Our flight-test customers want to carry instruments at speed from sites with no runway. They have asked us for a small unmanned jet aircraft with fixed wings that takes off and lands vertically.

1. Volume: 50 aircraft a year.
2. Payload: 0.5 kg of test instruments.
3. Flight: cruise at 45 m/s or faster, and at least 5 minutes in the air on one filling.
4. If the jet engine stops, the aircraft must still hover for 60 seconds so that it can be landed.
5. Engine: the model turbojet our customers already run. It gives 63 N, its case is 83 mm across, its inlet face is 64 mm across, and it is 210 mm long to the end of its jet pipe. Parts round the jet pipe can reach 350 °C.
6. Size, parked and ready to fly: within 1,150 x 700 x 500 mm, to suit the van racks.
7. Take-off mass: 9 kg at most, with fuel and instruments.
8. Fuelling, charging and arming without tools.
9. Each wing must come off with hand tools, for packing and repair.
10. Command radio, telemetry and satellite navigation aboard, with no aerials or masts standing out of the body.
11. A knock of 100 N on a wing tip, square to the wing's surface, must leave no lasting damage.
12. Use: dry weather, open ground. We will build a launch and recovery stand to suit the aircraft.
13. Cost: no more than €9,000 to build, without the engine, and no more than €15,000 of tooling in all.

We are a light-aircraft and prototype workshop with machining, welding, sheet metal, woodwork, and plastics moulding and printing. Outside firms supply composites, castings, forgings, electronics, coatings and catalogue parts.

---

**1. What hover and cruise ask for**

I estimate 6.5 kg dry. With 0.96 kg of fuel and 0.5 kg of instruments that is 8 kg, or 78.5 N. The electric lift must hold all of it when the jet stops, with some in hand for control. In cruise at 50 m/s the dynamic pressure is 0.5 x 1.225 x 50² = 1,530 Pa.

**2. Standing on its tail, so the jet lifts too**

- A level aircraft with four upward rotors leaves the jet idle in hover. The rotors then draw about 70 A throughout, and 6 Ah is gone in 5.1 minutes with nothing left for cruise.
- Tilting the engine needs a pivot that carries fuel, wiring and hot gas.
- An aircraft that hovers nose up and pitches over to cruise points jet and rotors the same way for good. The jet's 63 N carries most of the weight, and hover current falls to about 19 A.

The price is that it cannot stand without the stand.

**3. Four wings in an X, and nothing hinged**

- Each wing shows about 170 x 154 mm outside the hull. At 45 degrees each must give 78.5 / (4 x 0.707) = 27.8 N, a lift coefficient of 0.69 at 50 m/s.
- Two level wings of the same chord and coefficient would span about 670 mm. With 226 mm rotors on their tips they would be nearly 900 mm wide, against the 700 mm allowed. The X is 601 mm wide over its rotors.
- The tips put a rotor at each corner of a 375 mm square. Differential thrust therefore steers in pitch and yaw alike, in hover and in cruise. Control surfaces would add servos and do little in hover.
- I estimate 5.5 N m of steering at 55 m/s, against 2.2 N m to trim. The flight controller holds the speed to 55 m/s.
- One diagonal pair of propellers is of the other hand, so the torques cancel.

**4. Air for an engine in the tail**

The engine sits on the axis, so its thrust turns nothing. A plain nose opening would take the place where the battery must balance the engine, and a scoop on one side would feed the engine unevenly during the pitch-over. I use a ring intake round a pointed cone. Its area is π(73² − 58.5²) = 5,990 mm² at the lip, less about 350 mm² for two struts, and it narrows to 3,217 mm² in the 64 mm duct.

**5. Weight forward**

- The 1.18 kg battery starts at station 129 (mm aft of the nose tip), as far forward as the cone lets it. The instruments are strapped on top of it.
- Two 0.6 litre tanks wrap the intake.
- The centre of mass comes to about station 517 full and 528 empty, ahead of a neutral point near 545. The 17 mm left when empty rest on estimates, so the balance must be weighed and the neutral point tested before free flight.
- Without instruments a dummy weight must fly.

**6. Nylon skin over a plate skeleton**

Carbon laminate would bring the dry aircraft to about 5.4 kg. But nine outer shapes would need moulds, paid for by 50 aircraft a year, and carbon would screen aerials kept inside. The tooling limit and the aerials decide for sintered nylon, with 1.2 mm body skins. Four flat frames, four longerons and four shelves of phenolic laminate carry the loads. They slot together, and the shelves' shoulders set the spacing of the first three frames.

**7. Wings on two tubes**

- Each wing has a 10 mm and an 8 mm spar in 7075-T6, both with 1 mm walls.
- The knock bends them by 100 N x (265 − 84) mm = 18.1 N m at the socket's edge. Together they have 427 mm⁴, so the larger sees 18,100 x 5 / 427 = 212 MPa, under half of the yield of about 500 MPa.
- Each spar slides into a slit aluminium clamp with one M3 screw, reached through a hatch. Two screws and one plug free a wing.

**8. Rotor drives**

- Hover without the jet takes 19.6 N and about 0.32 N m a rotor. The motor is rated at 0.36 N m.
- At its 0.47 N m peak a rotor gives 28.6 N. Four give 114 N, 1.46 times the weight.
- At 17,500 rpm a 700 rpm/V motor needs 17,500 / 700 = 25 V before losses, against the pack's nominal 29.6 V; the speed it reaches on a nearly spent pack is to be tested. A gearbox would gain nothing.
- The propellers push, so thrust presses each motor plate's flange against its pod.

**9. Keeping the heat in the tail**

A closed frame shuts off the engine bay. Four belly slots let air in, and it leaves round the nozzle. The last 35 mm of skin is aluminium. Two stainless half straps hold the engine to aluminium rails.

**10. Current and fuel**

- The eight-cell pack plugs in blind as its tray slides home. A 200 A fuse, an arming plug and a power board feed four 60 A controllers, which are cooled by the intake air.
- Two 8 AWG leads rise through the upper intake strut and run aft between the tanks. Three phase wires go to each motor.
- Fuel runs from the tanks through bubble trap, hand valve, filter, pump and solenoid behind the belly hatch.

**Making**

- Skins, ducts, joint ring: sintered PA12, none taller than 313 mm. The shell has 0.6 mm of play over the frames because prints vary.
- Frames, shelves, tray: routed phenolic, with round reliefs where the cutter cannot reach a corner.
- Spar clamps milled; motor plates and adapter ring turned; rails and heat spreaders laser-cut.
- Straps laser-cut and bent; nozzle and heat shield spun.
- Tanks rotomoulded in HDPE, in a two-part mould.
- To save set-ups, one hatch serves back and belly, one strap both halves, and one clamp of each size all four wings.
- Bought: engine, motors, propellers, controllers, battery, avionics, fuel units.

**Assembly and service**

1. Screw the controllers to the engine duct. Bond frames, shelves, rails and longerons round it.
2. Build the nose: intake duct, centrebody, then tanks from behind. Screw it to the tank frame.
3. Slide the centre shell on from behind and screw it down.
4. Fit board, electrics and fuel units through the hatches.
5. Bond each wing together with its spars clamped in place, then fit motor and cowl.
6. Bolt in the engine. Fit tail cone, battery tray, nose cone, hatches and propellers.

For the engine, take off the tail cone and four strap bolts, and unplug its cable and fuel hose. For the battery, take off the nose cone and its two hoses, unplug the flight controller, and take out two tray screws.

**Check against the brief**

1. Volume of 50: served by processes with little tooling.
2. Payload: missed for ordinary instruments. The aircraft lifts and balances 0.5 kg, but the room on the battery is only about 49 x 14 x 135 mm, or 93 cm³. Ballast must make up what lighter instruments leave. The nose must be lengthened for an instrument bay, for which the racks leave 1,150 − 1,000 = 150 mm; its size and the new balance have to be worked out.
3. Cruise 50 m/s and 6 minutes of fuel at 200 ml/min: estimates, to be tested.
4. Hover without the jet: 25 A for 7.5 minutes uses 3.1 Ah, and 70 A for 60 s uses 1.2 Ah, out of 6 Ah. Even 75 s would leave nearly a quarter of the charge; to be tested.
5. Engine: the fit is met, with straps for the 83 mm case, a 64 mm duct and room for the 210 mm length, and no nylon faces the nozzle. Bay temperatures, and the nylon inserts of the strap nuts in them, to be tested; above about 120 °C the nuts must be all-metal.
6. Size: met, 1,000 x 601 x 418 mm, with the propellers parked level.
7. Mass: 8 kg by estimate, to be weighed.
8. No tools: met. Filler, charge socket and arming plug lie under hatches held by magnets.
9. Wings off: met, with a hex key for two screws and one plug a wing.
10. Aerials: nothing stands out, and the receivers and radio sit inside the nose. The radios' own aerials aren't in the model yet and must be given room there. The satellite receiver faces the sky in hover but forward in cruise, so reception there is to be tested.
11. Knock: the spars hold by calculation when it lands in line with them; knocks at the pod's ends, clamps and frames to be tested.
12. Dry weather: met; slots and cowls are open, which rain would forbid. Stand: not shown. There are no legs, so where the stand holds the aircraft, and the landing loads there, must be worked out.
13. Cost: not costed, so both limits are open. Parts and labour must be priced against €9,000, moulds and mandrels against €15,000. Nylon skins, flat plates and repeated parts serve it.

**Trade-offs I accept**

- Nylon and phenolic cost about 1 kg against carbon.
- All four rotors at full thrust draw 147 A. A blown fuse would drop the aircraft, and one of 125 A would be overloaded by 18%, so the main fuse is 200 A and the pack's own 250 A. They guard against a short, not against a slight overload. The connectors are rated at 150 A and the 8 AWG leads warm by about 1.5 °C a second, so full thrust is for bursts only. Their longest time has to be worked out, and the flight controller must enforce it.
- A lost rotor means lost control in hover. The flight controller must be set to stop the jet and the other rotors at once when the aircraft strays 45 degrees from the attitude it should hold; that angle is to be tested. The distance to keep people away has to be worked out from height and speed before anyone flies it.
- The arming plug lies under a hatch, and a hand that lifts it comes near the propellers, so the radio stop comes first. If that fails, a hooked rod pulls the plug through a 24 x 32 mm opening in the hatch. The rod isn't in the model yet; it must be 1.2 m long, come with each aircraft and keep the hand clear of the propellers. The belly hatch has the same opening, so one shape serves both.
- Reaching the tanks means removing wings, tail cone and centre shell.
- Each wing is bonded to suit its own clamps, so a spare must be built on its aircraft.

The model below still lacks the instrument bay, the radios' aerials and the hooked rod, which must be in before customers get the aircraft.

design.py (build123d, millimetres) builds the pieces and their assembly, and ends with product, the parts list, where each made piece names the folder of its shop programs. Its other words: bodies: what moves as one, the first standing still; joins: how the copies of a body hold; joints: a tree, each at 0 in the pose drawn; cables: drawn only; order: each copy with the way it comes from, and how far; show: about six seconds of the product at work; stands: false if it is held, hung or bolted down; yearly: how many are made in a year; spec: the ratings, loads, sizes and flows of such a product; drives: what moves each axis; tools: tool points with their payload; balances: it walks, flies, swims or balances. Part 1 of 3:

FILE: design.py
"""Jet tail-sitter: a ducted barrel body, four wings in an X, a pusher rotor on each tip, a turbojet in the tail.

Aircraft frame: X to starboard, Y up, Z aft. A station is a Z, counted from the tip of the cone.
A wing's frame is the same, turned about Z so that Y runs along its span.
"""
import math
from bisect import bisect
from functools import cache

from build123d import *


CUT, KEEP = Mode.SUBTRACT, Mode.INTERSECT
LENGTH = 1000
BOND = 0.2  # glue line
SLIP = 0.2  # play of printed and routed fits
FIT = 0.1  # play of machined fits
LEAD = 0.4  # lead-in chamfer
M3_CLEAR, M25_CLEAR = 3.4, 2.9
INSERT_D, INSERT_L = 4, 4
BROACH_D = 4.2  # hole for a KF2 broaching nut
FOOT_T = 2.5  # of the bought units

# Outer lines, as (radius, station)
HULL = ((74.5, 177), (78, 184), (82, 200), (86.5, 231), (91.5, 291), (94.5, 352), (96.5, 428), (97, 490), (96.5, 550),
        (94, 642), (91, 708), (87, 769), (80, 840), (72.5, 894), (65, 930), (59, 950), (53, 963), (46, 970))
CONE = ((1.5, 1), (7, 12), (12, 24), (21, 48), (37, 95), (50.5, 142), (56.5, 166), (58.5, 178))
POD = ((1, 588.5), (6, 602), (10.5, 617), (16.5, 644), (20.5, 673), (21.5, 692))
SKIN = 1.2
LIP, SHOULDER, TAIL = HULL[0][1], HULL[3][1], HULL[-1][1]
LIP_BORE = 73
SHELL_SEAM = 480  # the shell is longer than the printer
TAIL_SEAM = 785  # the tail cone comes off for the engine
TAIL_METAL = 935  # from here the skin is the heat shield's metal
LAP = 10
SHELL_PLAY = 0.6  # of the sleeve on spigot, frames and longerons: each print strays by 0.3 on this radius
TAIL_LAP, TAIL_RIM = 14, 3.2
TAIL_SCREWS = (-10, 10, 170, 190)  # degrees from the top, flush
BAY_INLETS, BAY_INLET, BAY_INLET_AT = (160, 167, 193, 200), (5, 24), 820  # cooling air for the engine bay, in the belly
SHELL_SCREWS, SHELL_SCREW_R = (22, 158, 202, 338), 76  # the centre shell is a sleeve that slides off aft
NOSE_SCREWS, NOSE_SCREW_R = (60, 120, 240, 300), 90.5  # beside the longerons; the nose comes off for the tanks
HATCH_W, HATCH, HATCH_CORNER, HATCH_T = 84, (496, 736), 12, 1.4  # on the back and the belly
LEDGE_IN, LEDGE_OUT = 4, 2
TONGUE_W, TONGUE_L, TONGUE_T, TONGUE_TOP = 20, 3.5, 1.6, 93.4  # under the front ledge: the hatch fits one way only
FINGER_D, FINGER_AT = 22, 716  # a finger lifts the hatch here with 14 N
HOOK_SLOT, HOOK_AT = (24, 32), 521  # a hooked rod pulls the arming plug through here; its pins are out before the loop meets the edge
MAGNET_D, MAGNET_T, MAGNET_ANGLES, MAGNET_AT = 8, 2, (-20, 20), 660  # 9 N a pair: with the tongue they hold 25 N, against 15 N of suction at 55 m/s
VENT_X, VENT_AT, VENT_W, VENT_SEAT = 6.3, 462, 3, 88  # tank vents in the belly
VENT_INSERT_D, VENT_INSERT_L, VENT_BARB = 6, 6, 9
DRAIN_W, DRAINS = 4, (487, 772)  # in the belly, ahead of each closed frame

# Cone and intake
CONE_R, CONE_END = CONE[-1]
SPIGOT_R, SPIGOT_L = 53.5, 12
CONE_SCREWS, CONE_SCREW_AT = (0, 180), CONE_END - SPIGOT_L / 2  # flush, on top and underneath
PITOT_D, PITOT_WALL, PITOT_L = 3, 0.5, 44
STATIC_WALL, STATIC_X, STATIC_L = (33, 36), -8.5, 14  # the tip is a sealed chamber for the static pressure
STATIC_PORTS, STATIC_AT, STATIC_D = (45, 135, 225, 315), 29, 1
CENTREBODY = ((CONE_R, CONE_END), (CONE_R, 215), (CONE_R, 250), (58, 290), (53.5, 340), (43, 380), (28, 420), (13, 450), (3, 468))
DUCT_R, DUCT_WALL = 32, 1
INTAKE = ((LIP_BORE, 186), (LIP_BORE, 220), (LIP_BORE, 255), (72, 295), (66.5, 340), (58, 380), (46.5, 420), (37, 450), (DUCT_R, SHELL_SEAM))
STRUT_T, STRUT_END = 12, 250
SEAL_D, DUCT_SEAL_T, DUCT_SEAL_GAP = 76, 3, 2  # foam rings close the duct at the nose's joint and at the engine
PYLON, PYLON_WAY = (348, 422), (357, 406)  # the upright struts, deep in the duct

# Wings and pods
WING_ANGLES = (45, 135, 225, 315)  # upper port, lower port, lower starboard, upper starboard
WING_NOSE, CHORD, WING_T, WING_EDGE = 595, 154, 15, 0.6
WING_SKIN = 1
WING_ROOT = 112  # the wing is a print of its own, on a stub of the shell
ROOT_FILLET = (14, 8)  # at the leading and the trailing edge
POD_AXIS, POD_END = 265, 751
POD_R, POD_SEAM = POD[-1]
POD_SPIGOT_R = 20.1
FRONT_SPAR, REAR_SPAR = (10, 642), (8, 678)
SPAR_WALL, SPAR_ROOT, SPAR_TIP, SPAR_CHAMFER = 1, 60, 274, 0.3
RIB_T, RIBS = 2, (WING_ROOT, 160, 205)
SOCKET_W, SOCKET_L, SOCKET_AXIS, SOCKET_EAR, SOCKET_WALL = 28, 24, 8, 4.5, 2  # slit clamps, the same end for end
SOCKET_SLIT, PINCH_RISE, PINCH_EDGE = 1.5, 3, 3.2  # one M3 grips a spar with 700 N, against 150 N along it
SOCKET_AT = SPAR_ROOT + SOCKET_L / 2
SOCKET_HOLES = ((-10.5, -8), (10.5, 8))

# Rotor drives: 3546 outrunner, four M3 on a 19 x 25 cross, 5 mm shaft
MOTOR_AT, MOTOR_D, MOTOR_L, MOTOR_SHAFT = 706, 35, 45, 5
MOTOR_HOLES = ((12.5, 0), (-12.5, 0), (0, 9.5), (0, -9.5))
MOTOR_BEARINGS, MOTOR_STACK = (2, 33), (12, 37)
PHASE_D, PHASE_PITCH, PHASE_AT = 3.5, 3.8, 701  # 14 AWG, in a row through the wing
PHASE_ENDS = ((-1.85, MOTOR_AT + 2.2), (1.85, MOTOR_AT + 2.2), (0, MOTOR_AT + 5.6))  # bundled at the motor
MR60_W, MR60_T, MR60_L, MR60_NOSE = 21.4, 8.3, 16, 7  # Amass MR60, keyed; it passes through the wing's stub
MR60_PIN, MR60_PITCH = 3.5, 6
MR60_AT, MR60_FOOT, MR60_HOLES = 62, 6, ((-8.5, -12), (8.5, -12))
COWL_KEY, COWL_BEAD, COWL_MOUTH = 8.2, 0.7, 19.5
COWL_INLETS, COWL_INLET, COWL_INLET_AT = (148, 212), (6.5, 24), 26.5  # in the corners of the wing tip
PLATE_D, PLATE_L, PLATE_FLANGE_D, PLATE_FLANGE_T, PLATE_BORE = 35.6, 11, 38.6, 2, 10
PLATE_SCREWS, PLATE_SCREW_AT, PLATE_TAP = (45, 135, 225, 315), 4.5, 7.5
PLATE_COUNTERBORE, PLATE_SEAT = 6, 5.5
PROP_AT, PROP_R, HUB_D, HUB_L = 752.5, 113, 19, 9.5
PROP_HOLES, PROP_SEAT = ((6, 0), (-6, 0)), 6.3  # 5 mm pilot and two M3 at 12 mm
# Blade rows: radius, leading edge (y, z), trailing edge (y, z), thickness
BLADE_ROOT = ((7, 5, 3, -4.5, 7, 3.5), (16, 8, 1.2, -5.5, 8.5, 3.5), (25, 9, 0.3, -10, 9.8, 3), (34, 9.5, 0, -15, 10.5, 2.5))
BLADE = (BLADE_ROOT[-1], (54, 9.5, 0, -14, 10.5, 2.2), (74, 9.3, 1, -12.5, 10.5, 1.9), (94, 8.5, 3.5, -10, 9.9, 1.5), (114, 7, 5.6, -6, 9.3, 1.2))
BLADE_RAKE = ((101, 10), (108, 6), (PROP_R, -6))

SHEET = 3
SLOT = SHEET + SLIP
FRAME_1 = SHELL_SEAM + LAP
FRAME_2 = FRONT_SPAR[1] - SOCKET_AXIS - SHEET
FRAME_3 = REAR_SPAR[1] + SOCKET_AXIS
FRAME_4, FRAME_4_T, FRAME_4_R = 775, 2, 84  # it and the tank frame are closed: tanks, equipment and engine each have a bay
FRAME_4_END = FRAME_4 + FRAME_4_T
RELIEF_R, RELIEF_W = 85.5, 98  # clears the hatch ledges on the way in
LONGERONS, LONGERON_R, LONGERON_END_R = (65, 115, 245, 295), 86, 78
SHELF_Y, LONG_SHELF_W, SHORT_SHELF_W = 41, 68, 48  # their outer face, from the axis; each is let into two frames
LONG_TABS, SHORT_TABS, TONGUES = ((-22, 12), (22, 12)), ((0, 16),), ((0, 34),)  # x and width
TAB_W = 22
DUCT_OUT, DUCT_END = DUCT_R + DUCT_WALL, FRAME_4 + 4
ENTRY_Y, ENTRY_W, ENTRY_H = 55, 34, 24  # the tank frame's two oval grommets

# Tanks and fuel system
TANK_AT, TANK_L, TANK_OUT, TANK_SIDE, TANK_WALL, TANK_CORNER = 380, 105.5, 85.5, 14, 2, 6  # 0.6 litres each, ahead of the centre of mass
TANK_IN = ((60.5, 0), (38.5, 76))  # along the intake duct
TANK_PORTS, TANK_HOLE, TANK_CHEEK_AT = ((38, 62), (38, -62)), 12, 435
CLUNK_D, CLUNK_L, CLUNK_AT = 11, 20, 458
PAD_W, PAD_H, PAD_T, PAD_X = 36, 50, 6, 62
HOSE_D, NIPPLE_BORE = 5, 2.5
BARB_D, BARB_NECK, BARB_L, BARB_RAMP, BARB_HEAD = 4.2, 3.6, 7, 2.5, 3  # for 3 x 5 fuel hose
GROMMET_LIP, GROMMET_BORE, FRAME_HOLE = 1.5, 5, 10
NIPPLE_STEM, NIPPLE_STEM_L, NIPPLE_COLLAR, NIPPLE_COLLAR_T = 6.2, 8, 8, 5  # the stem squeezes its grommet by a sixth
NIPPLE_BEAD, NIPPLE_NECK_L = 6.8, 2 * GROMMET_LIP + TANK_WALL + SLIP
FUEL_AXIS, FEED_X, FILTER_D, FILTER_AT = 12, 7, 10, 606
FUEL_Y = SHELF_Y + FUEL_AXIS
# Units on the shelves: x and station of their middle, and x and z of one of their two M3 from there
TRAP, HAND_VALVE, FILLER = (0, 523, 29, 0), (0, 566, 10.5, 0), (-20, 590, 10, 0)
PUMP, SOLENOID = (0, 660, 15, 0), (0, 712, 11, 0)
ARMING, CHARGER, CONTROL_UNIT = (0, 515, 10.5, 0), (-25, 519, 0, 13.5), (0, 660, 0, 22)

# Power
BOARD_W, BOARD_L, BOARD_T, BOARD_AT, BOARD_LIFT = 68, 92, 2, 583, 3  # its Y runs forward
BOARD_HOLES = tuple((x, y) for x in (-30, 30) for y in (-42, 42))
LEAD_D, TERMINALS, TERMINAL_H, LUG_T, LUG_L = 6, ((0, 24), (15, 24)), 6, 1.2, 18  # 8 AWG; plus, minus
TERMINAL_PITCH, TERMINAL_HOLE = 4.435, 1.85  # Wuerth REDCUBE M5, nine pins
HARNESS_PLUG, ENGINE_PLUG = (28, 24), (-17, -37)
OUTPUTS, OUTPUT_X, SIGNAL_X = ((-1, -19), (-1, 3), (1, 3), (1, -19)), 28, 19  # side and y for each wing
XT60_PITCH, XT60_HOLE, XT60_L, OUTPUT_D = 7.2, 4.5, 24, 4.5  # Amass XT60, 12 AWG
ESC_SEAT, ESC_STATIONS, ESC_W, ESC_L, ESC_H, SPREADER_T = 36, (594, 530, 530, 594), 36, 58, 9.6, 1.5
ESC_HOLES = tuple((x, z) for x in (-15, 15) for z in (-25, 25))
ARMING_H, LOOP_D, LOOP_T = 19, 20, 3
PLUS_WAY, MINUS_WAY, CHARGE_WAY, HARNESS_WAY, SIGNAL_WAY = (0, 48.5, LEAD_D), (10, 50.5, LEAD_D), (-10, 50, 4.5), (10, 58, 3.6), (-10, 58, 2.5)  # x, y, diameter

# Nose equipment
PACK, PACK_AT = (49, 62, 158), 129  # as far forward as the cone allows
PACK_END = PACK_AT + PACK[2]
TRAY_W, TRAY_TOP, TRAY_END = 68, -PACK[1] / 2, PACK_END + 7
TRAY_TABS = ((-11, 10), (11, 10))
TRAY_FRAME_AT, TRAY_FRAME_R = CONE_END - SPIGOT_L - SHEET, 52
TRAY_HOLES, TRAY_WAY = ((40, -24), (-40, -24)), (35, 27)  # the screws sit close above the tray
STRAP_W, STRAPS, CHEEK_AT = 20, (188, 226), 264
PACK_PINS, PIN_D, PIN_LEAD, PACK_SIGNALS = ((9, -1), (-9, -1)), 6, 1.2, (22, (7, 10))  # plus, minus; cell taps and thermistor
PACK_SOCKET, PACK_SOCKET_HOLES, PACK_FLOAT, BUSH_D = (36, (-9, 13)), ((26, 2), (-26, 2)), 0.7, 4
BEAM_AT, BEAM_T, FUSE_AT, FUSE_L = PACK_END + 8, 6, PACK_END + 16, 20
AVIONICS_AT, AVIONICS_R = 121, 41.5
FC_PITCH, DAMPER_L, STANDOFF_L = 30.5, 10, 30  # the 30.5 mm stack pattern
FC_HOLES = tuple((x * FC_PITCH / 2, y * FC_PITCH / 2) for x in (-1, 1) for y in (-1, 1))
DECK_HOLES = ((0, 23.5), (0, -23.5))
DECK_AT = AVIONICS_AT - STANDOFF_L - SHEET
RADIOS, AIRSPEED, AIRSPEED_BARBS = ((0, -42), (34, -8)), (-34, -4.5), (2.7, -2.7)

# Engine
ENGINE_AT, ENGINE_R, ENGINE_L, ENGINE_SHAFT = 788, 41.5, 156, 8
ENGINE_BEARINGS = (40, 130)
ADAPTER_SPIGOT_D, ADAPTER_L, INLET_SEAL_T = 70, 7, 8  # the engine squeezes the seal by a quarter
RAIL_T, RAIL_X, RAIL_W, RAIL_TAB, RAIL_END = 5, 60, 12, 8, 859
CLAMP_T, CLAMP_W, CLAMP_AT, CLAMP_GAP, CLAMP_BEND, CLAMP_ROLL, CLAMP_REACH, CLAMP_PITCH = 1, 24, 846, 0.4, 1.5, 160, 66, 14
RAIL_TOP = -CLAMP_GAP / 2 - CLAMP_T
SHIELD_T, SHIELD_LAP = 0.5, 8  # bedded in red silicone; the nylon keeps 20 from the engine, behind it
SHIELD = ((43.5, 0), (46.5, 0), (53.2, 7), (59.1, 20), (62.5, 31), (62.6, 44), (67, 108))  # outside, from the tail's end forward

# Nozzle: a shroud round the engine's own jet pipe
JET_R = 21  # 1,140 mm2 at the throat
NOZZLE_EXIT_R, NOZZLE_R, NOZZLE_CONE_L, NOZZLE_T = 31, 40, 38.5, 0.4
NOZZLE_L = LENGTH - ENGINE_AT - ENGINE_L
NOZZLE_MOUTH = 28  # a turned-in lip holds the blank on the mandrel
NOZZLE_SCREWS, NOZZLE_SCREW_AT = range(30, 360, 60), 7

HEIGHT = POD_AXIS * math.cos(math.radians(WING_ANGLES[0])) + POD_R  # of the body axis, with the lower pods on the floor
CRAFT = Plane((0, 0, HEIGHT), x_dir=(-1, 0, 0), z_dir=(0, 1, 0)).location
WINGS = [Rot(0, 0, a) for a in WING_ANGLES]
SIDES = [Rot(0, 0, 0), Rot(0, 0, 180)]
FORWARD, UPWARD, DOWNWARD = Rot(180, 0, 0), Rot(-90, 0, 0), Rot(90, 0, 0)  # where a piece's +Z points


# ---------------------------------------------------------------- modelling helpers

def rod(d, z0, z1, mode=Mode.ADD):
    """A cylinder along Z at each current location."""
    with Locations((0, 0, (z0 + z1) / 2)):
        Cylinder(d / 2, abs(z1 - z0), mode=mode)


def block(x, y, z, mode=Mode.ADD):
    """A box between three pairs of coordinates; one number is a width about zero."""
    spans = [s if isinstance(s, tuple) else (-s / 2, s / 2) for s in (x, y, z)]
    with Locations(tuple(sum(s) / 2 for s in spans)):
        Box(*(abs(s[1] - s[0]) for s in spans), mode=mode)


def ring(inner, outer, width):
    with BuildPart() as part:
        rod(outer, 0, width)
        rod(inner, 0, width, CUT)
    return part.part


def profile(*outline, on=Plane.XZ):
    """A closed sketch: points are joined by lines, and a list of points is a spline."""
    runs = [part if isinstance(part, list) else [part] for part in outline]
    with BuildSketch(on) as sketch:
        with BuildLine():
            for run, following in zip(runs, runs[1:] + runs[:1]):
                if len(run) > 1:
                    Spline(*run)
                if math.dist(run[-1], following[0]) > 1e-6:
                    Line(run[-1], following[0])
        make_face()
    return sketch.sketch


def turned(*outline, mode=Mode.ADD):
    """Revolves a (radius, z) outline about Z."""
    return revolve(profile(*outline), Axis.Z, mode=mode)


def radial(angle, r, z):
    """A place at that angle from the top, whose +Z points outward."""
    return Rot(0, 0, angle) * Pos(0, r, z) * UPWARD


def around(r, angles):
    """Points on a circle, at angles from the top."""
    return [(-r * math.sin(math.radians(a)), r * math.cos(math.radians(a))) for a in angles]


@cache
def sampled(line):
    curve = Edge.make_spline([Vector(r, z) for r, z in line])
    return [(curve.position_at(k / 1000), curve.tangent_at(k / 1000)) for k in range(1001)]


def radius(line, z, inset=0.0):
    """The radius of an outer line at station z, or of a surface that far inside it."""
    table = sampled(line)
    k = min(max(bisect(table, z, key=lambda row: row[0].Y), 1), len(table) - 1)
    (a, way), (b, _) = table[k - 1], table[k]
    return a.X + (b.X - a.X) * (z - a.Y) / (b.Y - a.Y) - inset / way.Y


def along(line, start, end, inset=0.0):
    """Spline points on a line between two stations."""
    low, high = sorted((start, end))
    knots = [low, *(z for _, z in line if low + 2.5 < z < high - 2.5), high]
    stations = sorted([*knots, *((a + b) / 2 for a, b in zip(knots, knots[1:]))], reverse=start > end)
    return [(radius(line, z, inset), z) for z in stations]


@cache
def envelope(line, start, end, inset=0.0):
    """All that lies inside a line between two stations."""
    with BuildPart() as part:
        turned((0, start), along(line, start, end, inset), (0, end))
    return part.part


def half_thickness(u):
    """Of the symmetric wing section, at that share of the chord."""
    return 1.04 * WING_T * math.sqrt(u) * (1 - u) * (1 + 0.6 * u) + WING_EDGE * u


def wing_station(u):
    return WING_NOSE + u * (CHORD - WING_EDGE)


CHORD_SHARES = [(0.45 * k / 14 + 0.55 * (k / 14) ** 2) ** 2 for k in range(15)]


def wing_outline(place):
    """The wing section as a wire; place(point, normal) says where each of its points goes."""
    side = [Vector(half_thickness(u), 0, wing_station(u)) for u in CHORD_SHARES]
    points = [Vector(-p.X, 0, p.Z) for p in side[:0:-1]] + side
    flank = Edge.make_spline(points, parameters=list(range(len(points))))
    main = [place(p, Vector(0, 1, 0).cross(flank.tangent_at(p))) for p in points]
    fan = [Vector(math.cos(math.radians(a)), 0, math.sin(math.radians(a))) for a in (35, 62, 90, 118, 145)]
    edge = [main[-1], *(place(Vector(0, 0, wing_station(1)) + n * WING_EDGE, n) for n in fan), main[0]]
    return Wire([Edge.make_spline(run, parameters=list(range(len(run)))) for run in (main, edge)])


def wing_section(span):
    return wing_outline(lambda p, n: Vector(p.X, span, p.Z))


def wing_room(inset, on):
    """The room inside the wing skin, as a sketch of (thickness, station)."""
    side = [(half_thickness(u) - inset, wing_station(u)) for u in (0.04, 0.08, 0.15, 0.25, 0.4, 0.55, 0.7, 0.8, 0.89)]
    return profile(side, [(-x, z) for x, z in side[::-1]], on=on)


@cache
def wing_stub():
    """The wing's root with its fillet, which runs out just under the hull."""
    def blend(angle):
        def place(p, n):
            r = ROOT_FILLET[0] + (ROOT_FILLET[1] - ROOT_FILLET[0]) * (p.Z - WING_NOSE) / CHORD
            q = p + n * r * (1 - math.cos(angle))
            return Vector(q.X, math.sqrt(radius(HULL, q.Z) ** 2 - q.X ** 2) + r * (1 - math.sin(angle)) - 0.4, q.Z)
        return place

    rings = [wing_outline(blend(math.radians(a))) for a in range(0, 85, 14)]
    top, foot = wing_section(WING_ROOT), wing_section(70)
    skins = [Shell.make_loft(rings), Shell.make_loft([top, rings[0]], True), Shell.make_loft([rings[-1], foot], True)]
    return Solid(Shell([*(face for skin in skins for face in skin.faces()), Face(top), Face(foot)]))


def hatch_prism(grow):
    """The hatch's outline, that much larger, run up through the skin."""
    with BuildPart() as part:
        with BuildSketch(Plane.XZ.offset(-70)):
            with Locations((0, sum(HATCH) / 2)):
                RectangleRounded(HATCH_W + 2 * grow, HATCH[1] - HATCH[0] + 2 * grow, HATCH_CORNER + grow)
        extrude(amount=30, dir=(0, 1, 0))
    return part.part


def slot_through(size, depth):
    """Cuts a slot of that width and length, down Z at each current location; its length runs along Y."""
    width, length = size
    block(width, length - width, (-depth, 2), CUT)
    with Locations((0, (width - length) / 2), (0, (length - width) / 2)):
        rod(width, -depth, 2, CUT)


MAGNETS = [radial(a, radius(HULL, MAGNET_AT, SKIN + MAGNET_T + SLIP), MAGNET_AT) for a in MAGNET_ANGLES]
VENTS = [Pos(side * VENT_X, -VENT_SEAT, VENT_AT) * UPWARD for side in (1, -1)]
CONE_SCREW_R = radius(CONE, CONE_SCREW_AT - 3.4)
TAIL_SCREW_AT = TAIL_SEAM + TAIL_LAP / 2
TAIL_SCREW_R = radius(HULL, TAIL_SCREW_AT + 3.4)
TAIL_INSERT_R = radius(HULL, TAIL_SCREW_AT + 2, TAIL_RIM + SLIP) - 0.1
PLATE_AT = MOTOR_AT - PLATE_L


# ---------------------------------------------------------------- skin

def make_nose_cone():
    bore, tube = SPIGOT_R + SLIP, PITOT_D / 2 + BOND
    front, back = STATIC_WALL
    with BuildPart() as chamber:
        turned((3.5, 18), along(CONE, 18, front, SKIN), (3.5, front))
    with BuildPart() as part:
        turned((tube, 2.5), along(CONE, 2.5, CONE_END), (bore + LEAD, CONE_END), (bore, CONE_END - LEAD), (bore, 160), along(CONE, 157, back, SKIN), (tube, back))
        add(chamber.part, mode=CUT)
        with Locations((STATIC_X, 0)):
            rod(2 * tube, front - 1, back + 1, CUT)
        with Locations(*[radial(a, radius(CONE, STATIC_AT), STATIC_AT) for a in STATIC_PORTS]):
            rod(STATIC_D, -3, 1, CUT)
        with Locations(*[radial(a, CONE_SCREW_R, CONE_SCREW_AT) for a in CONE_SCREWS]):
            CounterSinkHole(M3_CLEAR / 2, 3.4, 6, 90)
    return part.part


def make_pitot_tube():
    return ring(PITOT_D - 2 * PITOT_WALL, PITOT_D, PITOT_L)


def make_static_tube():
    return ring(PITOT_D - 2 * PITOT_WALL, PITOT_D, STATIC_L)


def make_front_shell():
    seat = LIP_BORE + DUCT_WALL + BOND
    spigot = radius(HULL, FRAME_1, SKIN + SHELL_PLAY)
    start, bed, cheek = INTAKE[0][1], TANK_OUT + SLIP, TANK_SIDE - SLIP
    with BuildPart() as fittings:
        with Locations(*[Rot(0, 0, a) for a in NOSE_SCREWS]):  # the tanks slide in on four ribs, up to their stops
            block(SKIN, (bed, 99), (TANK_AT, FRAME_1))
            block(4, (TANK_OUT - 8, 99), (TANK_AT - 3, TANK_AT))
            block(9, (bed, 99), (FRAME_1 - 9, FRAME_1))
        with Locations(*SIDES):  # and between these cheeks
            for side in (-1, 1):
                block((side * (cheek - 2), side * cheek), (74.5, 99), (TANK_CHEEK_AT - 12, TANK_CHEEK_AT + 12))
            block(2 * cheek, (TANK_OUT - 1, 99), (TANK_CHEEK_AT - 1, TANK_CHEEK_AT + 1))
        block(2 * VENT_X + 11, (-99, -VENT_SEAT), (VENT_AT - 5.5, VENT_AT + 5.5))
        with BuildPart(mode=Mode.PRIVATE) as limit:
            turned((0, TANK_AT - 5), along(HULL, TANK_AT - 5, SHELL_SEAM - 2, SKIN / 2), (spigot - SKIN / 2, SHELL_SEAM - 1), (spigot - SKIN / 2, FRAME_1), (0, FRAME_1))
        add(limit.part, mode=KEEP)
    with BuildPart() as part:
        cowl = along(HULL, LIP + 0.6, SHOULDER)
        turned([(LIP_BORE, LIP + 0.8), (LIP_BORE + 0.8, LIP), cowl[0]], cowl, along(HULL, SHOULDER, SHELL_SEAM),
               (spigot, SHELL_SEAM), (spigot, FRAME_1 - LEAD), (spigot - LEAD, FRAME_1),
               (spigot - 3, FRAME_1), (spigot - 3, FRAME_1 - SKIN), (spigot - SKIN, FRAME_1 - 3), (spigot - SKIN, SHELL_SEAM - 3),  # it bears on the tank frame
               along(HULL, SHELL_SEAM - 6, start, SKIN), (seat + 1.1, start), (seat + 1.1, start + 6), (seat + LEAD, start + 6), (seat, start + 5),
               (seat, start), (LIP_BORE, start))
        add(fittings.part)
        with Locations(*around(NOSE_SCREW_R, NOSE_SCREWS)):
            rod(INSERT_D, FRAME_1 - INSERT_L - 2, FRAME_1, CUT)
        with Locations(*VENTS):
            rod(VENT_INSERT_D, -VENT_INSERT_L - 0.5, 0, CUT)
            block(VENT_W, VENT_W, (-12, 0), CUT)
        block(DRAIN_W, (-99, -90), (DRAINS[0] - DRAIN_W / 2, FRAME_1), CUT)
    return part.part


def make_centre_shell():
    inside = lambda inset: envelope(HULL, SHELL_SEAM - 5, TAIL_SEAM + 5, inset)
    with BuildPart() as ledge:
        add(hatch_prism(LEDGE_OUT))
        add(inside(SKIN / 2), mode=KEEP)
        add(inside(2 * HATCH_T), mode=CUT)
    with BuildPart() as opening:
        add(hatch_prism(2 * SLIP))
        add(inside(HATCH_T), mode=CUT)
        add(hatch_prism(-LEDGE_IN))
    with BuildPart() as lugs:
        for place, side in zip(MAGNETS, (1, -1)):
            with Locations(place):
                block((-side * 6, side * 12), 12, (-MAGNET_T - 1, 0))
                block((side * 7, side * 12), 12, (0, 0.8))
                rod(MAGNET_D + 2 * BOND, -MAGNET_T, 0, CUT)
    with BuildPart() as way:  # for spars, wires and plug, with a millimetre to spare
        extrude(wing_room(WING_SKIN, Plane.XZ.offset(-80)), WING_ROOT - 75, dir=(0, 1, 0))
    with BuildPart() as part:
        add(envelope(HULL, SHELL_SEAM, TAIL_SEAM))
        add([wing * wing_stub() for wing in WINGS])
        add(inside(SKIN), mode=CUT)
        with Locations(*[(0, 0, z) for z in DRAINS]):
            block(DRAIN_W, (-99, -80), DRAIN_W, CUT)
        with Locations(*WINGS):
            add(way.part, mode=CUT)
        with Locations(*SIDES):
            add(ledge.part)
            add(opening.part, mode=CUT)
            add(lugs.part)
    return part.part


def make_hatch():
    inside = lambda inset: envelope(HULL, SHELL_SEAM - 5, TAIL_SEAM + 5, inset)
    root, low = HATCH[0] + LEDGE_IN + 0.6, TONGUE_TOP - TONGUE_T
    with BuildPart() as part:
        add(hatch_prism(0))
        add(inside(0), mode=KEEP)
        add(inside(HATCH_T), mode=CUT)
        block(TONGUE_W, (low, radius(HULL, root, SKIN)), (root, root + 2.4))
        block(TONGUE_W, (low, TONGUE_TOP), (root - TONGUE_L, root))
        with Locations(*MAGNETS):
            rod(MAGNET_D + 2.8, 0, MAGNET_T + 0.7)
            rod(MAGNET_D + 2 * BOND, 0, MAGNET_T, CUT)
        with Locations(radial(0, radius(HULL, FINGER_AT), FINGER_AT)):
            rod(FINGER_D, -5, 2, CUT)
        with Locations(radial(0, radius(HULL, HOOK_AT), HOOK_AT)):
            slot_through(HOOK_SLOT, 5)
    return part.part


def make_joint_ring():
    """Bonded into the centre shell while that is pushed home, so that its lugs lie on the engine frame."""
    start, end = FRAME_4_END, TAIL_SEAM + TAIL_LAP
    seat = lambda z, inset=0: (radius(HULL, z, TAIL_RIM + SLIP + inset), z)
    with BuildPart() as part:
        turned((radius(HULL, start, SKIN + BOND), start), (radius(HULL, TAIL_SEAM, SKIN + BOND), TAIL_SEAM), seat(TAIL_SEAM),
               seat(end - 1), seat(end, LEAD), seat(end, 1.6), seat(start, 1.6))
        with Locations(*[radial(a, TAIL_INSERT_R, TAIL_SCREW_AT) for a in TAIL_SCREWS]):
            rod(9, -INSERT_L - 1.5, -0.5)
            rod(INSERT_D, -INSERT_L - 2, 1, CUT)
        with Locations(*[Rot(0, 0, a) * Pos(0, SHELL_SCREW_R) for a in SHELL_SCREWS]):
            block(10, (-5, 6.5), (start, start + SHEET))
            rod(M3_CLEAR, start, start + SHEET, CUT)
    return part.part


def make_tail_cone():
    rim, mouth = TAIL_SEAM + TAIL_LAP, TAIL_METAL - SHIELD_LAP
    seat = SHIELD[-2][0] + FIT
    with BuildPart() as part:
        turned(along(HULL, TAIL_SEAM, TAIL_METAL), (seat, TAIL_METAL), (seat, mouth + LEAD), (seat + LEAD, mouth), along(HULL, mouth, rim + 4, SKIN),
               (radius(HULL, rim, TAIL_RIM), rim), (radius(HULL, TAIL_SEAM, TAIL_RIM), TAIL_SEAM))
        with Locations(*[radial(a, TAIL_SCREW_R, TAIL_SCREW_AT) for a in TAIL_SCREWS]):
            CounterSinkHole(M3_CLEAR / 2, 3.4, 5, 90)
        with Locations(*[radial(a, radius(HULL, BAY_INLET_AT), BAY_INLET_AT) for a in BAY_INLETS]):
            slot_through(BAY_INLET, 5)
    return part.part


# ---------------------------------------------------------------- intake

def strut_section(start, end, thickness, nose, on):
    """A strut seen along its span: a flat or pointed nose, and a long tail."""
    half, third = thickness / 2, min((end - start) / 3, 16)
    side = [(nose, start), (half, start + (1 if nose > 2 else 8)), (half, end - third), (0.6, end)]
    return profile(*side, *[(-x, z) for x, z in side[::-1]], on=on)


def make_centrebody():
    front, tip = CONE_END - SPIGOT_L, CENTREBODY[-1][1]
    room = envelope(CENTREBODY, CONE_END + 2, tip - 5, SKIN)
    tray = (TRAY_TOP - SHEET, TRAY_TOP + 2 * SLIP)
    wide, (low, high) = PACK_SOCKET
    with BuildPart() as struts:
        extrude(strut_section(CONE_END + 0.5, STRUT_END, STRUT_T, STRUT_T / 2 - 1, Plane.YZ), 80, both=True)
        extrude(strut_section(*PYLON, STRUT_T, 1, Plane.XZ), 80, both=True)
        add(envelope(INTAKE, CONE_END, SHELL_SEAM, BOND), mode=KEEP)
    with BuildPart() as fittings:
        for side in (-1, 1):  # tray rails on their webs
            block((side * (TRAY_W / 2 - 3), side * (TRAY_W / 2 + 1.6)), (tray[0] - 1.4, tray[1] + 1.4), (front, TRAY_END))
            block((side * TRAY_W / 2, side * 60), (tray[0] + 1, tray[1] - 1), (front, TRAY_END))
        block(TRAY_W + 2 * SLIP, tray, (front, TRAY_END), CUT)
        block(120, (low - 5, high + 5), (BEAM_AT, BEAM_AT + BEAM_T))  # beam for the battery socket
        with Locations(*TRAY_HOLES):
            block(16, 9, (front, front + 8))
        for side in (-1, 1):
            block(10, (side * 48, side * 56), (front, CONE_END))
        with BuildPart(mode=Mode.PRIVATE) as limit:
            turned((0, front), (SPIGOT_R - 1, front), (SPIGOT_R - 1, CONE_END + 1), along(CENTREBODY, CONE_END + 1, 400, SKIN / 2), (0, 400))
        add(limit.part, mode=KEEP)
    with BuildPart() as part:
        turned((0, front), (SPIGOT_R - LEAD, front), (SPIGOT_R, front + LEAD), (SPIGOT_R, CONE_END), along(CENTREBODY, CONE_END, tip), (0, tip + 1.5))
        add(struts.part)
        add(room, mode=CUT)
        rod(2 * SPIGOT_R - 4, front, CONE_END + 3, CUT)
        add(fittings.part)
        for side in (-1, 1):  # cable way in each upright strut
            block(STRUT_T - 3, (side * 20, side * 80), PYLON_WAY, CUT)
        block(wide + 2, (low - 1, high + 1), (BEAM_AT, BEAM_AT + BEAM_T), CUT)
        with Locations(*PACK_SOCKET_HOLES):
            rod(INSERT_D, BEAM_AT, BEAM_AT + BEAM_T, CUT)
        with Locations(*TRAY_HOLES):
            rod(INSERT_D, front, front + 8, CUT)
        with Locations(*[radial(a, SPIGOT_R, CONE_SCREW_AT) for a in CONE_SCREWS]):
            rod(INSERT_D, -7, 1, CUT)
    return part.part


def make_intake_duct():
    start, bell, end = INTAKE[0][1], DUCT_OUT + SLIP, FRAME_1 - DUCT_SEAL_GAP
    with BuildPart() as guides:  # they clock the lower strut
        for side in (-1, 1):
            block((side * (STRUT_T / 2 + SLIP), side * (STRUT_T / 2 + 1.6)), (-80, -30), (PYLON[0] + 10, PYLON[1] - 20))
        add(envelope(INTAKE, 330, 440, -DUCT_WALL / 2), mode=KEEP)
        add(envelope(INTAKE, 330, 440, 2), mode=CUT)
    with BuildPart() as part:
        turned(along(INTAKE, start, SHELL_SEAM), (bell, SHELL_SEAM), (bell, end - LEAD), (bell + LEAD, end), (SEAL_D / 2, end), (SEAL_D / 2, end - SKIN),
               (bell + 1.4, end - 3), (bell + 1.4, SHELL_SEAM - 3), along(INTAKE, SHELL_SEAM - 12, start, -DUCT_WALL))
        add(guides.part)
        block(STRUT_T - 3, (30, 80), PYLON_WAY, CUT)
    return part.part


ESC_SEATS = [Rot(0, 0, -90 * side) * Pos(0, ESC_SEAT, station) for (side, _), station in zip(OUTPUTS, ESC_STATIONS)]


def make_engine_duct():
    with BuildPart() as part:
        turned((0, SHELL_SEAM), (DUCT_OUT - 0.2, SHELL_SEAM), (DUCT_OUT, SHELL_SEAM + 1), (DUCT_OUT, FRAME_2 - 4), (DUCT_OUT + 2, FRAME_2 - 2),
               (DUCT_OUT + 2, FRAME_2), (DUCT_OUT, FRAME_2), (DUCT_OUT, DUCT_END - 1), (DUCT_OUT - 0.2, DUCT_END), (0, DUCT_END))
        with Locations(*ESC_SEATS):
            block(ESC_W, (-10, 0), ESC_L)
            block(ESC_W - 14, (-16, 0), ESC_L - 14, CUT)  # the spreader lies in the intake air
            with Locations(*[Pos(x, 0, z) * UPWARD for x, z in ESC_HOLES]):
                rod(1.7, -7.1, 0, CUT)
        rod(2 * DUCT_R, SHELL_SEAM, DUCT_END, CUT)
    return part.part


def make_adapter_ring():
    spigot, flange, seat, step = ADAPTER_SPIGOT_D / 2, SEAL_D / 2, DUCT_OUT + BOND, DUCT_END - FRAME_4
    with BuildPart() as part:
        turned((seat + LEAD, 0), (spigot - LEAD, 0), (spigot, LEAD), (spigot, FRAME_4_T), (flange, FRAME_4_T), (flange, ADAPTER_L - LEAD),
               (flange - LEAD, ADAPTER_L), (DUCT_R + LEAD, ADAPTER_L), (DUCT_R, ADAPTER_L - LEAD), (DUCT_R, step), (seat, step), (seat, LEAD))
    return part.part


def make_duct_seal():
    return ring(2 * (DUCT_OUT + SLIP), SEAL_D, DUCT_SEAL_T)


def make_inlet_seal():
    return ring(2 * (DUCT_R + LEAD), SEAL_D, INLET_SEAL_T)


# ---------------------------------------------------------------- frames and shelves

def longeron_edge(z):
    """Its inner edge runs level to the front spar frame, and then straight to the engine frame."""
    return LONGERON_R + (LONGERON_END_R - LONGERON_R) * max(z - FRAME_2 - SHEET, 0) / (FRAME_4_END - FRAME_2 - SHEET)


def frame_blank(face, bore=DUCT_OUT + BOND, rim=None):
    """A ring whose rear face lies at that station, notched for the longerons."""
    with BuildSketch() as blank:
        Circle(rim or round(radius(HULL, face, SKIN + SHELL_PLAY), 1))
        Circle(bore, mode=CUT)
        with Locations(*[Rot(0, 0, a) * Pos(0, round(longeron_edge(face), 1) + 10) for a in LONGERONS]):
            SlotCenterToCenter(20, SLOT, rotation=90, mode=CUT)
    return blank.sketch


def window(x, y, width, height, r=4.0):
    with Locations((x, y)):
        RectangleRounded(width, height, r, mode=CUT)


def tab_slot(x, y, width=TAB_W):
    with Locations((x, y)):
        SlotCenterToCenter(width, SLOT, mode=CUT)


def holes(places, d=M3_CLEAR):
    with Locations(*places):
        Circle(d / 2, mode=CUT)


def shelf_slots(tabs):
    with Locations(*SIDES):
        for x, width in tabs:
            tab_slot(x, SHELF_Y - SHEET / 2, width)


def rail_slots(width):
    for side in (-1, 1):
        window(side * RAIL_X, RAIL_TOP - RAIL_T / 2, width + 3.4, RAIL_T + SLIP, 1.6)


def spar_frame(station, socket_holes):
    """The rim set back under the hatches, the window there, and the holes for four sockets."""
    with BuildSketch() as relief:
        Rectangle(RELIEF_W, 200)
        Circle(RELIEF_R, mode=CUT)
        fillet(relief.vertices().filter_by(lambda v: abs(v.Y) < RELIEF_R), 2)
    with BuildSketch() as blank:
        add(frame_blank(station + SHEET))
        add(relief.sketch, mode=CUT)
        with Locations(*SIDES):
            window(0, 61, 46, 30, 6)
        with Locations(*WINGS):
            holes([(x, SOCKET_AT + y) for x, y in socket_holes])
    return blank.sketch


def make_tank_frame():
    with BuildPart() as part:
        with BuildSketch():
            add(frame_blank(FRAME_1 + SHEET))
            with Locations((0, ENTRY_Y), (0, -ENTRY_Y)):
                SlotOverall(ENTRY_W, ENTRY_H, mode=CUT)
            shelf_slots(LONG_TABS)
            holes(around(NOSE_SCREW_R, NOSE_SCREWS))
        extrude(amount=SHEET)
    return part.part


def make_front_spar_frame():
    with BuildPart() as part:
        with BuildSketch():
            add(spar_frame(FRAME_2, SOCKET_HOLES))
            with Locations(*SIDES):
                window(60, 0, 40, 52, 8)
            shelf_slots(LONG_TABS + SHORT_TABS)
        extrude(amount=SHEET)
    return part.part


def make_rear_spar_frame():
    with BuildPart() as part:
        with BuildSketch():
            add(spar_frame(FRAME_3, [(-x, y) for x, y in SOCKET_HOLES]))
            with Locations(*WINGS):
                holes([(x, MR60_AT + y) for x, y in MR60_HOLES])
            for side in (-1, 1):
                window(side * 61, 14.5, 32, 21)
                window(side * 61, -18, 32, 14)
            shelf_slots(TONGUES)
            holes([(x, 0.4 + SHEET - SHELF_Y) for x, _ in unit_holes(SOLENOID)], 2 * SLOT)  # the nuts in the pump shelf's tongue pass here
            rail_slots(RAIL_TAB)
        extrude(amount=SHEET)
    return part.part


def make_engine_frame():
    with BuildPart() as part:
        with BuildSketch():
            add(frame_blank(FRAME_4_END, ADAPTER_SPIGOT_D / 2 + BOND, FRAME_4_R))
            holes([(0, FUEL_Y), (0, -FUEL_Y)], FRAME_HOLE)
            rail_slots(RAIL_W)
            holes(around(SHELL_SCREW_R, SHELL_SCREWS), BROACH_D)
        extrude(amount=FRAME_4_T)
    return part.part


def make_longeron():
    outer = [(r, z - FRAME_1) for r, z in along(HULL, FRAME_1, FRAME_4_END, SKIN + SHELL_PLAY)]
    with BuildPart() as part:
        extrude(profile(outer, *[(longeron_edge(z), z - FRAME_1) for z in (FRAME_4_END, FRAME_2 + SHEET, FRAME_1)], on=Plane.XY), SHEET, dir=(0, 0, 1))
    return part.part


def tab(x, y, way, width=TAB_W, length=SHEET):
    """A tab on the edge at y, with a relief in each shoulder for the cutter."""
    with Locations((x, y + way * length / 2)):
        Rectangle(width, length)
    holes([(x + side * (width + SLOT) / 2, y) for side in (-1, 1)], SLOT)


def unit_holes(*units):
    """The x and station of each screw of the units on a shelf."""
    return [(x + way * dx, station + way * dz) for x, station, dx, dz in units for way in (-1, 1)]


BOARD_SCREWS = [(x, BOARD_AT - y) for x, y in BOARD_HOLES]
SHELF_HOLES = {"power": unit_holes(ARMING, CHARGER) + BOARD_SCREWS, "control": unit_holes(CONTROL_UNIT),
               "fuel": unit_holes(TRAP, HAND_VALVE, FILLER), "pump": unit_holes(PUMP, SOLENOID)}


def shelf(front, rear, width, tabs, nuts, windows, tongue=SHEET):
    """It lies between two frames, whose distance its shoulders set; its Y is the station."""
    with BuildPart() as part:
        with BuildSketch():
            with Locations((0, front + SHEET)):
                Rectangle(width, rear - front - SHEET, align=(Align.CENTER, Align.MIN))
            for x, wide in tabs[0]:
                tab(x, front + SHEET, -1, wide)
            for x, wide in tabs[1]:
                tab(x, rear, 1, wide, tongue)
            holes(nuts, BROACH_D)
            for size in windows:
                window(*size, 6)
        extrude(amount=SHEET)
    return part.part


def make_power_shelf():
    return shelf(FRAME_1, FRAME_2, LONG_SHELF_W, (LONG_TABS, LONG_TABS), SHELF_HOLES["power"], [(0, BOARD_AT, 44, 80)])


def make_fuel_shelf():
    return shelf(FRAME_1, FRAME_2, LONG_SHELF_W, (LONG_TABS, LONG_TABS), SHELF_HOLES["fuel"],
                 [(0, TRAP[1], 30, 44), (19, 600, 18, 46), (-19, 613, 18, 20)])


def make_control_shelf():
    return shelf(FRAME_2, FRAME_3, SHORT_SHELF_W, (SHORT_TABS, TONGUES), SHELF_HOLES["control"], [(0, CONTROL_UNIT[1], 30, 28)])


def make_pump_shelf():
    return shelf(FRAME_2, FRAME_3, SHORT_SHELF_W, (SHORT_TABS, TONGUES), SHELF_HOLES["pump"], [(0, PUMP[1], 16, 36)], SOLENOID[1] + 8 - FRAME_3)


def make_engine_rail():
    front = FRAME_3 + SHEET
    with BuildPart() as part:
        with BuildSketch():
            for width, start, end in ((RAIL_TAB, FRAME_3, front), (RAIL_W + 5, front, FRAME_4), (RAIL_W, FRAME_4, RAIL_END)):
                with Locations((0, (start + end) / 2 - front)):
                    Rectangle(width, end - start)
            window(0, (FRAME_4 - front) / 2 - 2, 7, FRAME_4 - front - 16, 3)
            holes([(0, CLAMP_AT + way * CLAMP_PITCH / 2 - front) for way in (-1, 1)], 4)
        extrude(amount=RAIL_T)
    return part.part


# ---------------------------------------------------------------- wings and pods

def socket_body(d):
    """Width and height of a spar socket's barrel, and the height of its pinch screw."""
    pinch = SOCKET_AXIS + d / 2 + PINCH_RISE
    return d + 2 * SOCKET_WALL, pinch + PINCH_EDGE, pinch


def pinch_seat(d):
    width, _, pinch = socket_body(d)
    return Pos(width / 2, 0, pinch) * Rot(0, 90, 0)


def spar_socket(d):
    width, height, _ = socket_body(d)
    with BuildPart() as part:
        block(SOCKET_W, SOCKET_L, (0, SOCKET_EAR))
        block(width, SOCKET_L, (0, height))
        with Locations(*[side * Pos(0, SOCKET_L / 2, SOCKET_AXIS) * UPWARD for side in SIDES]):
            CounterSinkHole((d + FIT) / 2, d / 2 + LEAD, SOCKET_L, 90)
        block(SOCKET_SLIT, SOCKET_L, (SOCKET_AXIS, height), CUT)
        with Locations(*SOCKET_HOLES):
            rod(3, 0, SOCKET_EAR, CUT)
        with Locations(pinch_seat(d)):
            rod(3, -width, 0, CUT)
            rod(M3_CLEAR, -width / 2, 0, CUT)
    return part.part


def make_front_socket():
    return spar_socket(FRONT_SPAR[0])


def make_rear_socket():
    return spar_socket(REAR_SPAR[0])


def spar_tube(d):
    with BuildPart() as part:
        rod(d, 0, SPAR_TIP - SPAR_ROOT)
        chamfer(part.edges().filter_by(GeomType.CIRCLE), SPAR_CHAMFER)
        rod(d - 2 * SPAR_WALL, 0, SPAR_TIP - SPAR_ROOT, CUT)
    return part.part


def make_front_spar():
    return spar_tube(FRONT_SPAR[0])


def make_rear_spar():
    return spar_tube(REAR_SPAR[0])


def make_rib():
    with BuildPart() as part:
        with BuildSketch():
            with Locations((0, -WING_NOSE)):
                add(wing_room(WING_SKIN + BOND, Plane.XY))
                for d, station in (FRONT_SPAR, REAR_SPAR):
                    holes([(0, station)], d + SLIP)
                for station, length, width in ((PHASE_AT, 16, 5.4), (660.5, 21, 8.5), (622, 22, 5.2)):  # the first is the wires' way
                    with Locations((0, station)):
                        SlotOverall(length, width, rotation=90, mode=CUT)
        extrude(amount=RIB_T)
    return part.part


def make_wing_skin():
    with BuildPart() as pod:
        turned((0, WING_NOSE - 4), along(POD, WING_NOSE - 4, POD_SEAM, -FIT), (POD_R + 2 * SLIP, POD_SEAM + 1), (POD_R + 2 * SLIP, POD_END), (0, POD_END))
    with BuildPart() as part:
        extrude(Face(wing_section(WING_ROOT)), POD_AXIS - WING_ROOT - 1, dir=(0, 1, 0))
        extrude(wing_room(WING_SKIN, Plane.XZ), POD_AXIS, dir=(0, 1, 0), mode=CUT)
        with Locations((0, POD_AXIS)):
            add(pod.part, mode=CUT)
    return part.part


def make_pod_nose():
    tip, end, bore = POD[0][1], MOTOR_AT - PLATE_FLANGE_T, PLATE_D / 2 + SLIP
    groove = POD_SPIGOT_R + SLIP - COWL_BEAD - FIT
    with BuildPart() as bosses:
        for d, station in (FRONT_SPAR, REAR_SPAR):
            with Locations(Pos(0, 0, station) * UPWARD):
                rod(d + 3, -POD_R, POD_R)
        add(envelope(POD, 600, POD_SEAM, SKIN / 2), mode=KEEP)
    with BuildPart() as part:
        turned((0, tip - 0.5), along(POD, tip, POD_SEAM), (POD_SPIGOT_R, POD_SEAM), (POD_SPIGOT_R, POD_SEAM + 0.6),
               (groove, POD_SEAM + 1.9), (groove, POD_SEAM + 3), (POD_SPIGOT_R, POD_SEAM + 3.6),  # for the cowl's bead
               (POD_SPIGOT_R, end - 1), (POD_SPIGOT_R - 0.6, end), (bore + LEAD, end), (bore, end - LEAD), (bore, POD_SEAM - 1), along(POD, POD_SEAM - 3, tip + 10, SKIN), (0, tip + 10))
        add(bosses.part)
        block(COWL_KEY, (-POD_R + 0.8, -POD_SPIGOT_R + 1), (POD_SEAM, end - 1))  # key for the cowl
        for d, station in (FRONT_SPAR, REAR_SPAR):
            with Locations(Pos(0, 0, station) * UPWARD):
                rod(d + 2 * BOND, -POD_R - 1, SPAR_TIP - POD_AXIS, CUT)
        with Locations(*[radial(a, POD_SPIGOT_R - 0.2, PLATE_AT + PLATE_SCREW_AT) for a in PLATE_SCREWS]):
            CounterSinkHole(M25_CLEAR / 2, 2.85, 3, 90)
    return part.part

def make_motor_cowl():
    """Air comes in beside the wing, passes through and round the motor, whose bell fans it, and leaves by the open end into the propeller."""
    length, bore = POD_END - POD_SEAM, POD_SPIGOT_R + SLIP
    with BuildPart() as part:
        turned((bore + 0.2, 0), (POD_R, 0), (POD_R, length - LEAD), (POD_R - LEAD, length), (COWL_MOUTH, length), (COWL_MOUTH, length - 1), (bore, length - 2),
               (bore, 3 + COWL_BEAD), (bore - COWL_BEAD, 3), (bore - COWL_BEAD, 2.2), (bore, 0.6))  # 0.5 of bead grips; on at 24 degrees, off at 45
        with BuildPart(mode=Mode.PRIVATE) as gaps:  # no bead passes the screws, or lies under the wing tip
            with PolarLocations(bore, len(PLATE_SCREWS), PLATE_SCREWS[0]):
                block(6, 12, (0, 5))
            block(2 * bore, (-bore, -bore / 2), (0, 5))
            rod(2 * bore, 0, 5, KEEP)
        add(gaps.part, mode=CUT)
        block(COWL_KEY + 2 * SLIP, (-POD_R - 1, -POD_R + 4), (0, 26), CUT)  # under the wing: key and motor wires
        with Locations(*[radial(a, POD_R, COWL_INLET_AT) for a in COWL_INLETS]):
            slot_through(COWL_INLET, 3)
    return part.part


def make_motor_plate():
    body, flange, shoulder = PLATE_D / 2, PLATE_FLANGE_D / 2, PLATE_L - PLATE_FLANGE_T
    with BuildPart() as part:
        turned((PLATE_BORE / 2, 0), (body - LEAD, 0), (body, LEAD), (body, shoulder), (flange, shoulder), (flange, PLATE_L - LEAD),
               (flange - LEAD, PLATE_L), (PLATE_BORE / 2, PLATE_L))
        with Locations(*[Pos(x, y) * FORWARD for x, y in MOTOR_HOLES]):
            CounterBoreHole(M3_CLEAR / 2, PLATE_COUNTERBORE / 2, PLATE_SEAT, PLATE_L)
        with Locations(*[radial(a, body, PLATE_SCREW_AT) for a in PLATE_SCREWS]):
            rod(2.5, -PLATE_TAP, 1, CUT)
            rod(2.05, -PLATE_TAP - 1.5, 0, CUT)
    return part.part


def make_heat_spreader():
    with BuildPart() as part:
        with BuildSketch():
            RectangleRounded(ESC_W, ESC_L, 2)
            holes(ESC_HOLES, 2.5)
        extrude(amount=SPREADER_T)
    return part.part


# ---------------------------------------------------------------- engine bay

def clamp_line():
    """The straight between roll and ear, and the flat of an ear."""
    lean = math.radians(90 - CLAMP_ROLL / 2)
    reach = ENGINE_R + CLAMP_T + CLAMP_BEND
    straight = (reach * math.sin(lean) - CLAMP_GAP / 2 - CLAMP_T - CLAMP_BEND) / math.cos(lean)
    return straight, CLAMP_REACH - reach * math.cos(lean) - straight * math.sin(lean)


def make_engine_strap():
    straight, ear = clamp_line()
    y, knee = (CLAMP_GAP + CLAMP_T) / 2, CLAMP_BEND + CLAMP_T / 2
    with BuildPart() as part:
        with BuildSketch():
            with BuildLine():
                run = Line((-CLAMP_REACH, y), (ear - CLAMP_REACH, y))
                for r, angle, flat in ((knee, CLAMP_ROLL / 2, straight), (ENGINE_R + CLAMP_T / 2, -CLAMP_ROLL, straight), (knee, CLAMP_ROLL / 2, ear)):
                    arc = JernArc(run @ 1, run % 1, r, angle)
                    run = Line(arc @ 1, arc @ 1 + (arc % 1) * flat)
            trace(line_width=CLAMP_T)
        extrude(amount=CLAMP_W / 2, both=True)
        with Locations(*[Pos(x, 0, z / 2) * UPWARD for x in (-RAIL_X, RAIL_X) for z in (-CLAMP_PITCH, CLAMP_PITCH)]):
            rod(M3_CLEAR, 0, 3, CUT)
    return part.part


def spun_line(outside, inset, corner):
    """A spun wall's line, that far inside its outer face, with round corners."""
    ways = [(Vector(b) - Vector(a)).normalized() for a, b in zip(outside, outside[1:])]
    normals = [Vector(-w.Y, w.X) for w in ways]
    mitres = [normals[0], *((a + b) / (1 + a.dot(b)) for a, b in zip(normals, normals[1:])), normals[-1]]
    with BuildLine() as line:
        FilletPolyline(*[Vector(p) + n * inset for p, n in zip(outside, mitres)], radius=corner - inset)
    return line.wire()


def spun_wall(outside, thickness, corner):
    faces = [spun_line(outside, inset, corner) for inset in (0, thickness)]
    with BuildSketch(Plane.XZ) as wall:
        with BuildLine():
            add(faces)
            for end in (0, 1):
                Line(faces[0] @ end, faces[1] @ end)
        make_face()
    return wall.sketch


NOZZLE = ((NOZZLE_MOUTH, 0), (NOZZLE_EXIT_R, 0), (NOZZLE_R, NOZZLE_CONE_L), (NOZZLE_R, NOZZLE_L))
NOZZLE_CORNER, SHIELD_CORNER = 2, 3


def make_nozzle():
    with BuildPart() as part:
        revolve(spun_wall(NOZZLE, NOZZLE_T, NOZZLE_CORNER), Axis.Z)
        with Locations(*[radial(a, NOZZLE_R, NOZZLE_L - NOZZLE_SCREW_AT) for a in NOZZLE_SCREWS]):
            rod(M25_CLEAR, -2, 1, CUT)
    return part.part


def make_heat_shield():
    with BuildPart() as part:
        revolve(spun_wall(SHIELD, SHIELD_T, SHIELD_CORNER), Axis.Z)
    return part.part


# ---------------------------------------------------------------- tanks

def tank_body(inset=0.0):
    (front_r, _), (rear_r, knee) = TANK_IN
    lean = math.atan2(front_r - rear_r, knee)
    with BuildPart() as part:
        with BuildSketch(Plane.XZ) as section:
            Polygon((front_r + inset / math.cos(lean) - inset * math.tan(lean), inset), (TANK_OUT - inset, inset), (TANK_OUT - inset, TANK_L - inset),
                    (rear_r + inset, TANK_L - inset), (rear_r + inset, knee + inset * math.tan(lean / 2)), align=None)
            fillet(section.vertices().sort_by(Axis.Y)[2], 30 - inset)
            fillet(section.vertices().group_by(Axis.Y)[0] + section.vertices().group_by(Axis.Y)[-1], TANK_CORNER - inset)
        revolve(axis=Axis.Z)
        block((TANK_SIDE + inset, 100), 200, (0, TANK_L), KEEP)
        fillet([edge for face in part.faces().filter_by(Plane.YZ) for edge in face.edges()], TANK_CORNER - 1 - inset)
    return part.part


def make_tank():
    with BuildPart() as part:
        add(tank_body())
        add(tank_body(TANK_WALL), mode=CUT)
        with Locations(*TANK_PORTS):
            rod(TANK_HOLE, -1, TANK_WALL + 1, CUT)
    return part.part


def make_tank_pad():
    with BuildPart() as part:
        with BuildSketch():
            RectangleRounded(PAD_W, PAD_H, 5)
        extrude(amount=PAD_T)
    return part.part


def barb(tip, way):
    """A hose barb's outline, from its tip."""
    return [(BARB_NECK / 2, tip), (BARB_D / 2, tip + way * BARB_RAMP), (BARB_D / 2, tip + way * BARB_HEAD),
            (BARB_NECK / 2, tip + way * BARB_HEAD), (BARB_NECK / 2, tip + way * BARB_L)]


def make_tank_nipple():
    front, back = -NIPPLE_COLLAR_T - BARB_L, NIPPLE_STEM_L + BARB_L
    with BuildPart() as part:
        turned((NIPPLE_BORE / 2, front), *barb(front, 1), (NIPPLE_COLLAR / 2, -NIPPLE_COLLAR_T), (NIPPLE_COLLAR / 2, 0), (NIPPLE_STEM / 2, 0),
               (NIPPLE_STEM / 2, NIPPLE_NECK_L), (NIPPLE_BEAD / 2, NIPPLE_NECK_L), (NIPPLE_BEAD / 2, NIPPLE_NECK_L + LEAD),  # it catches behind the grommet
               (GROMMET_BORE / 2 - SLIP, NIPPLE_STEM_L), *barb(back, -1)[::-1], (NIPPLE_BORE / 2, back))
    return part.part


# ---------------------------------------------------------------- nose equipment and power board

BATTERY_STOPS = [(0, PACK_AT - SHEET / 2, 0), (0, PACK_END + SHEET / 2, 0),
                 *((side * (PACK[0] + SLOT) / 2, CHEEK_AT, 90) for side in (-1, 1))]  # x, station and angle: front, rear and two cheeks


def make_tray():
    """Its Y is the station."""
    front, shoulder, tongue = AVIONICS_AT + SHEET, TRAY_FRAME_AT + SHEET, PACK[0] - 1
    with BuildPart() as part:
        with BuildSketch() as plan:
            with Locations((0, shoulder)):
                Rectangle(TRAY_W, TRAY_END - shoulder, align=(Align.CENTER, Align.MIN))
            chamfer(plan.vertices().group_by(Axis.Y)[-1], 2)
            tab(0, shoulder, -1, tongue, shoulder - front)
            for x, width in TRAY_TABS:
                tab(x, front, -1, width)
            with Locations(*[Pos(x, z) * Rot(0, 0, angle) for x, z, angle in BATTERY_STOPS]):
                tab_slot(0, 0)
            with Locations(*[(side * (PACK[0] / 2 + 1.2), z) for side in (-1, 1) for z in STRAPS]):
                SlotCenterToCenter(STRAP_W, SLOT, rotation=90, mode=CUT)
            for station in (153, 205, 257):
                window(0, station, 30, 38, 8)
        extrude(amount=SHEET)
    return part.part


def make_battery_stop():
    with BuildPart() as part:
        with BuildSketch() as face:
            Rectangle(34, 14, align=(Align.CENTER, Align.MIN))
            fillet(face.vertices().group_by(Axis.Y)[-1], 5)
            tab(0, 0, -1)
        extrude(amount=SHEET)
    return part.part
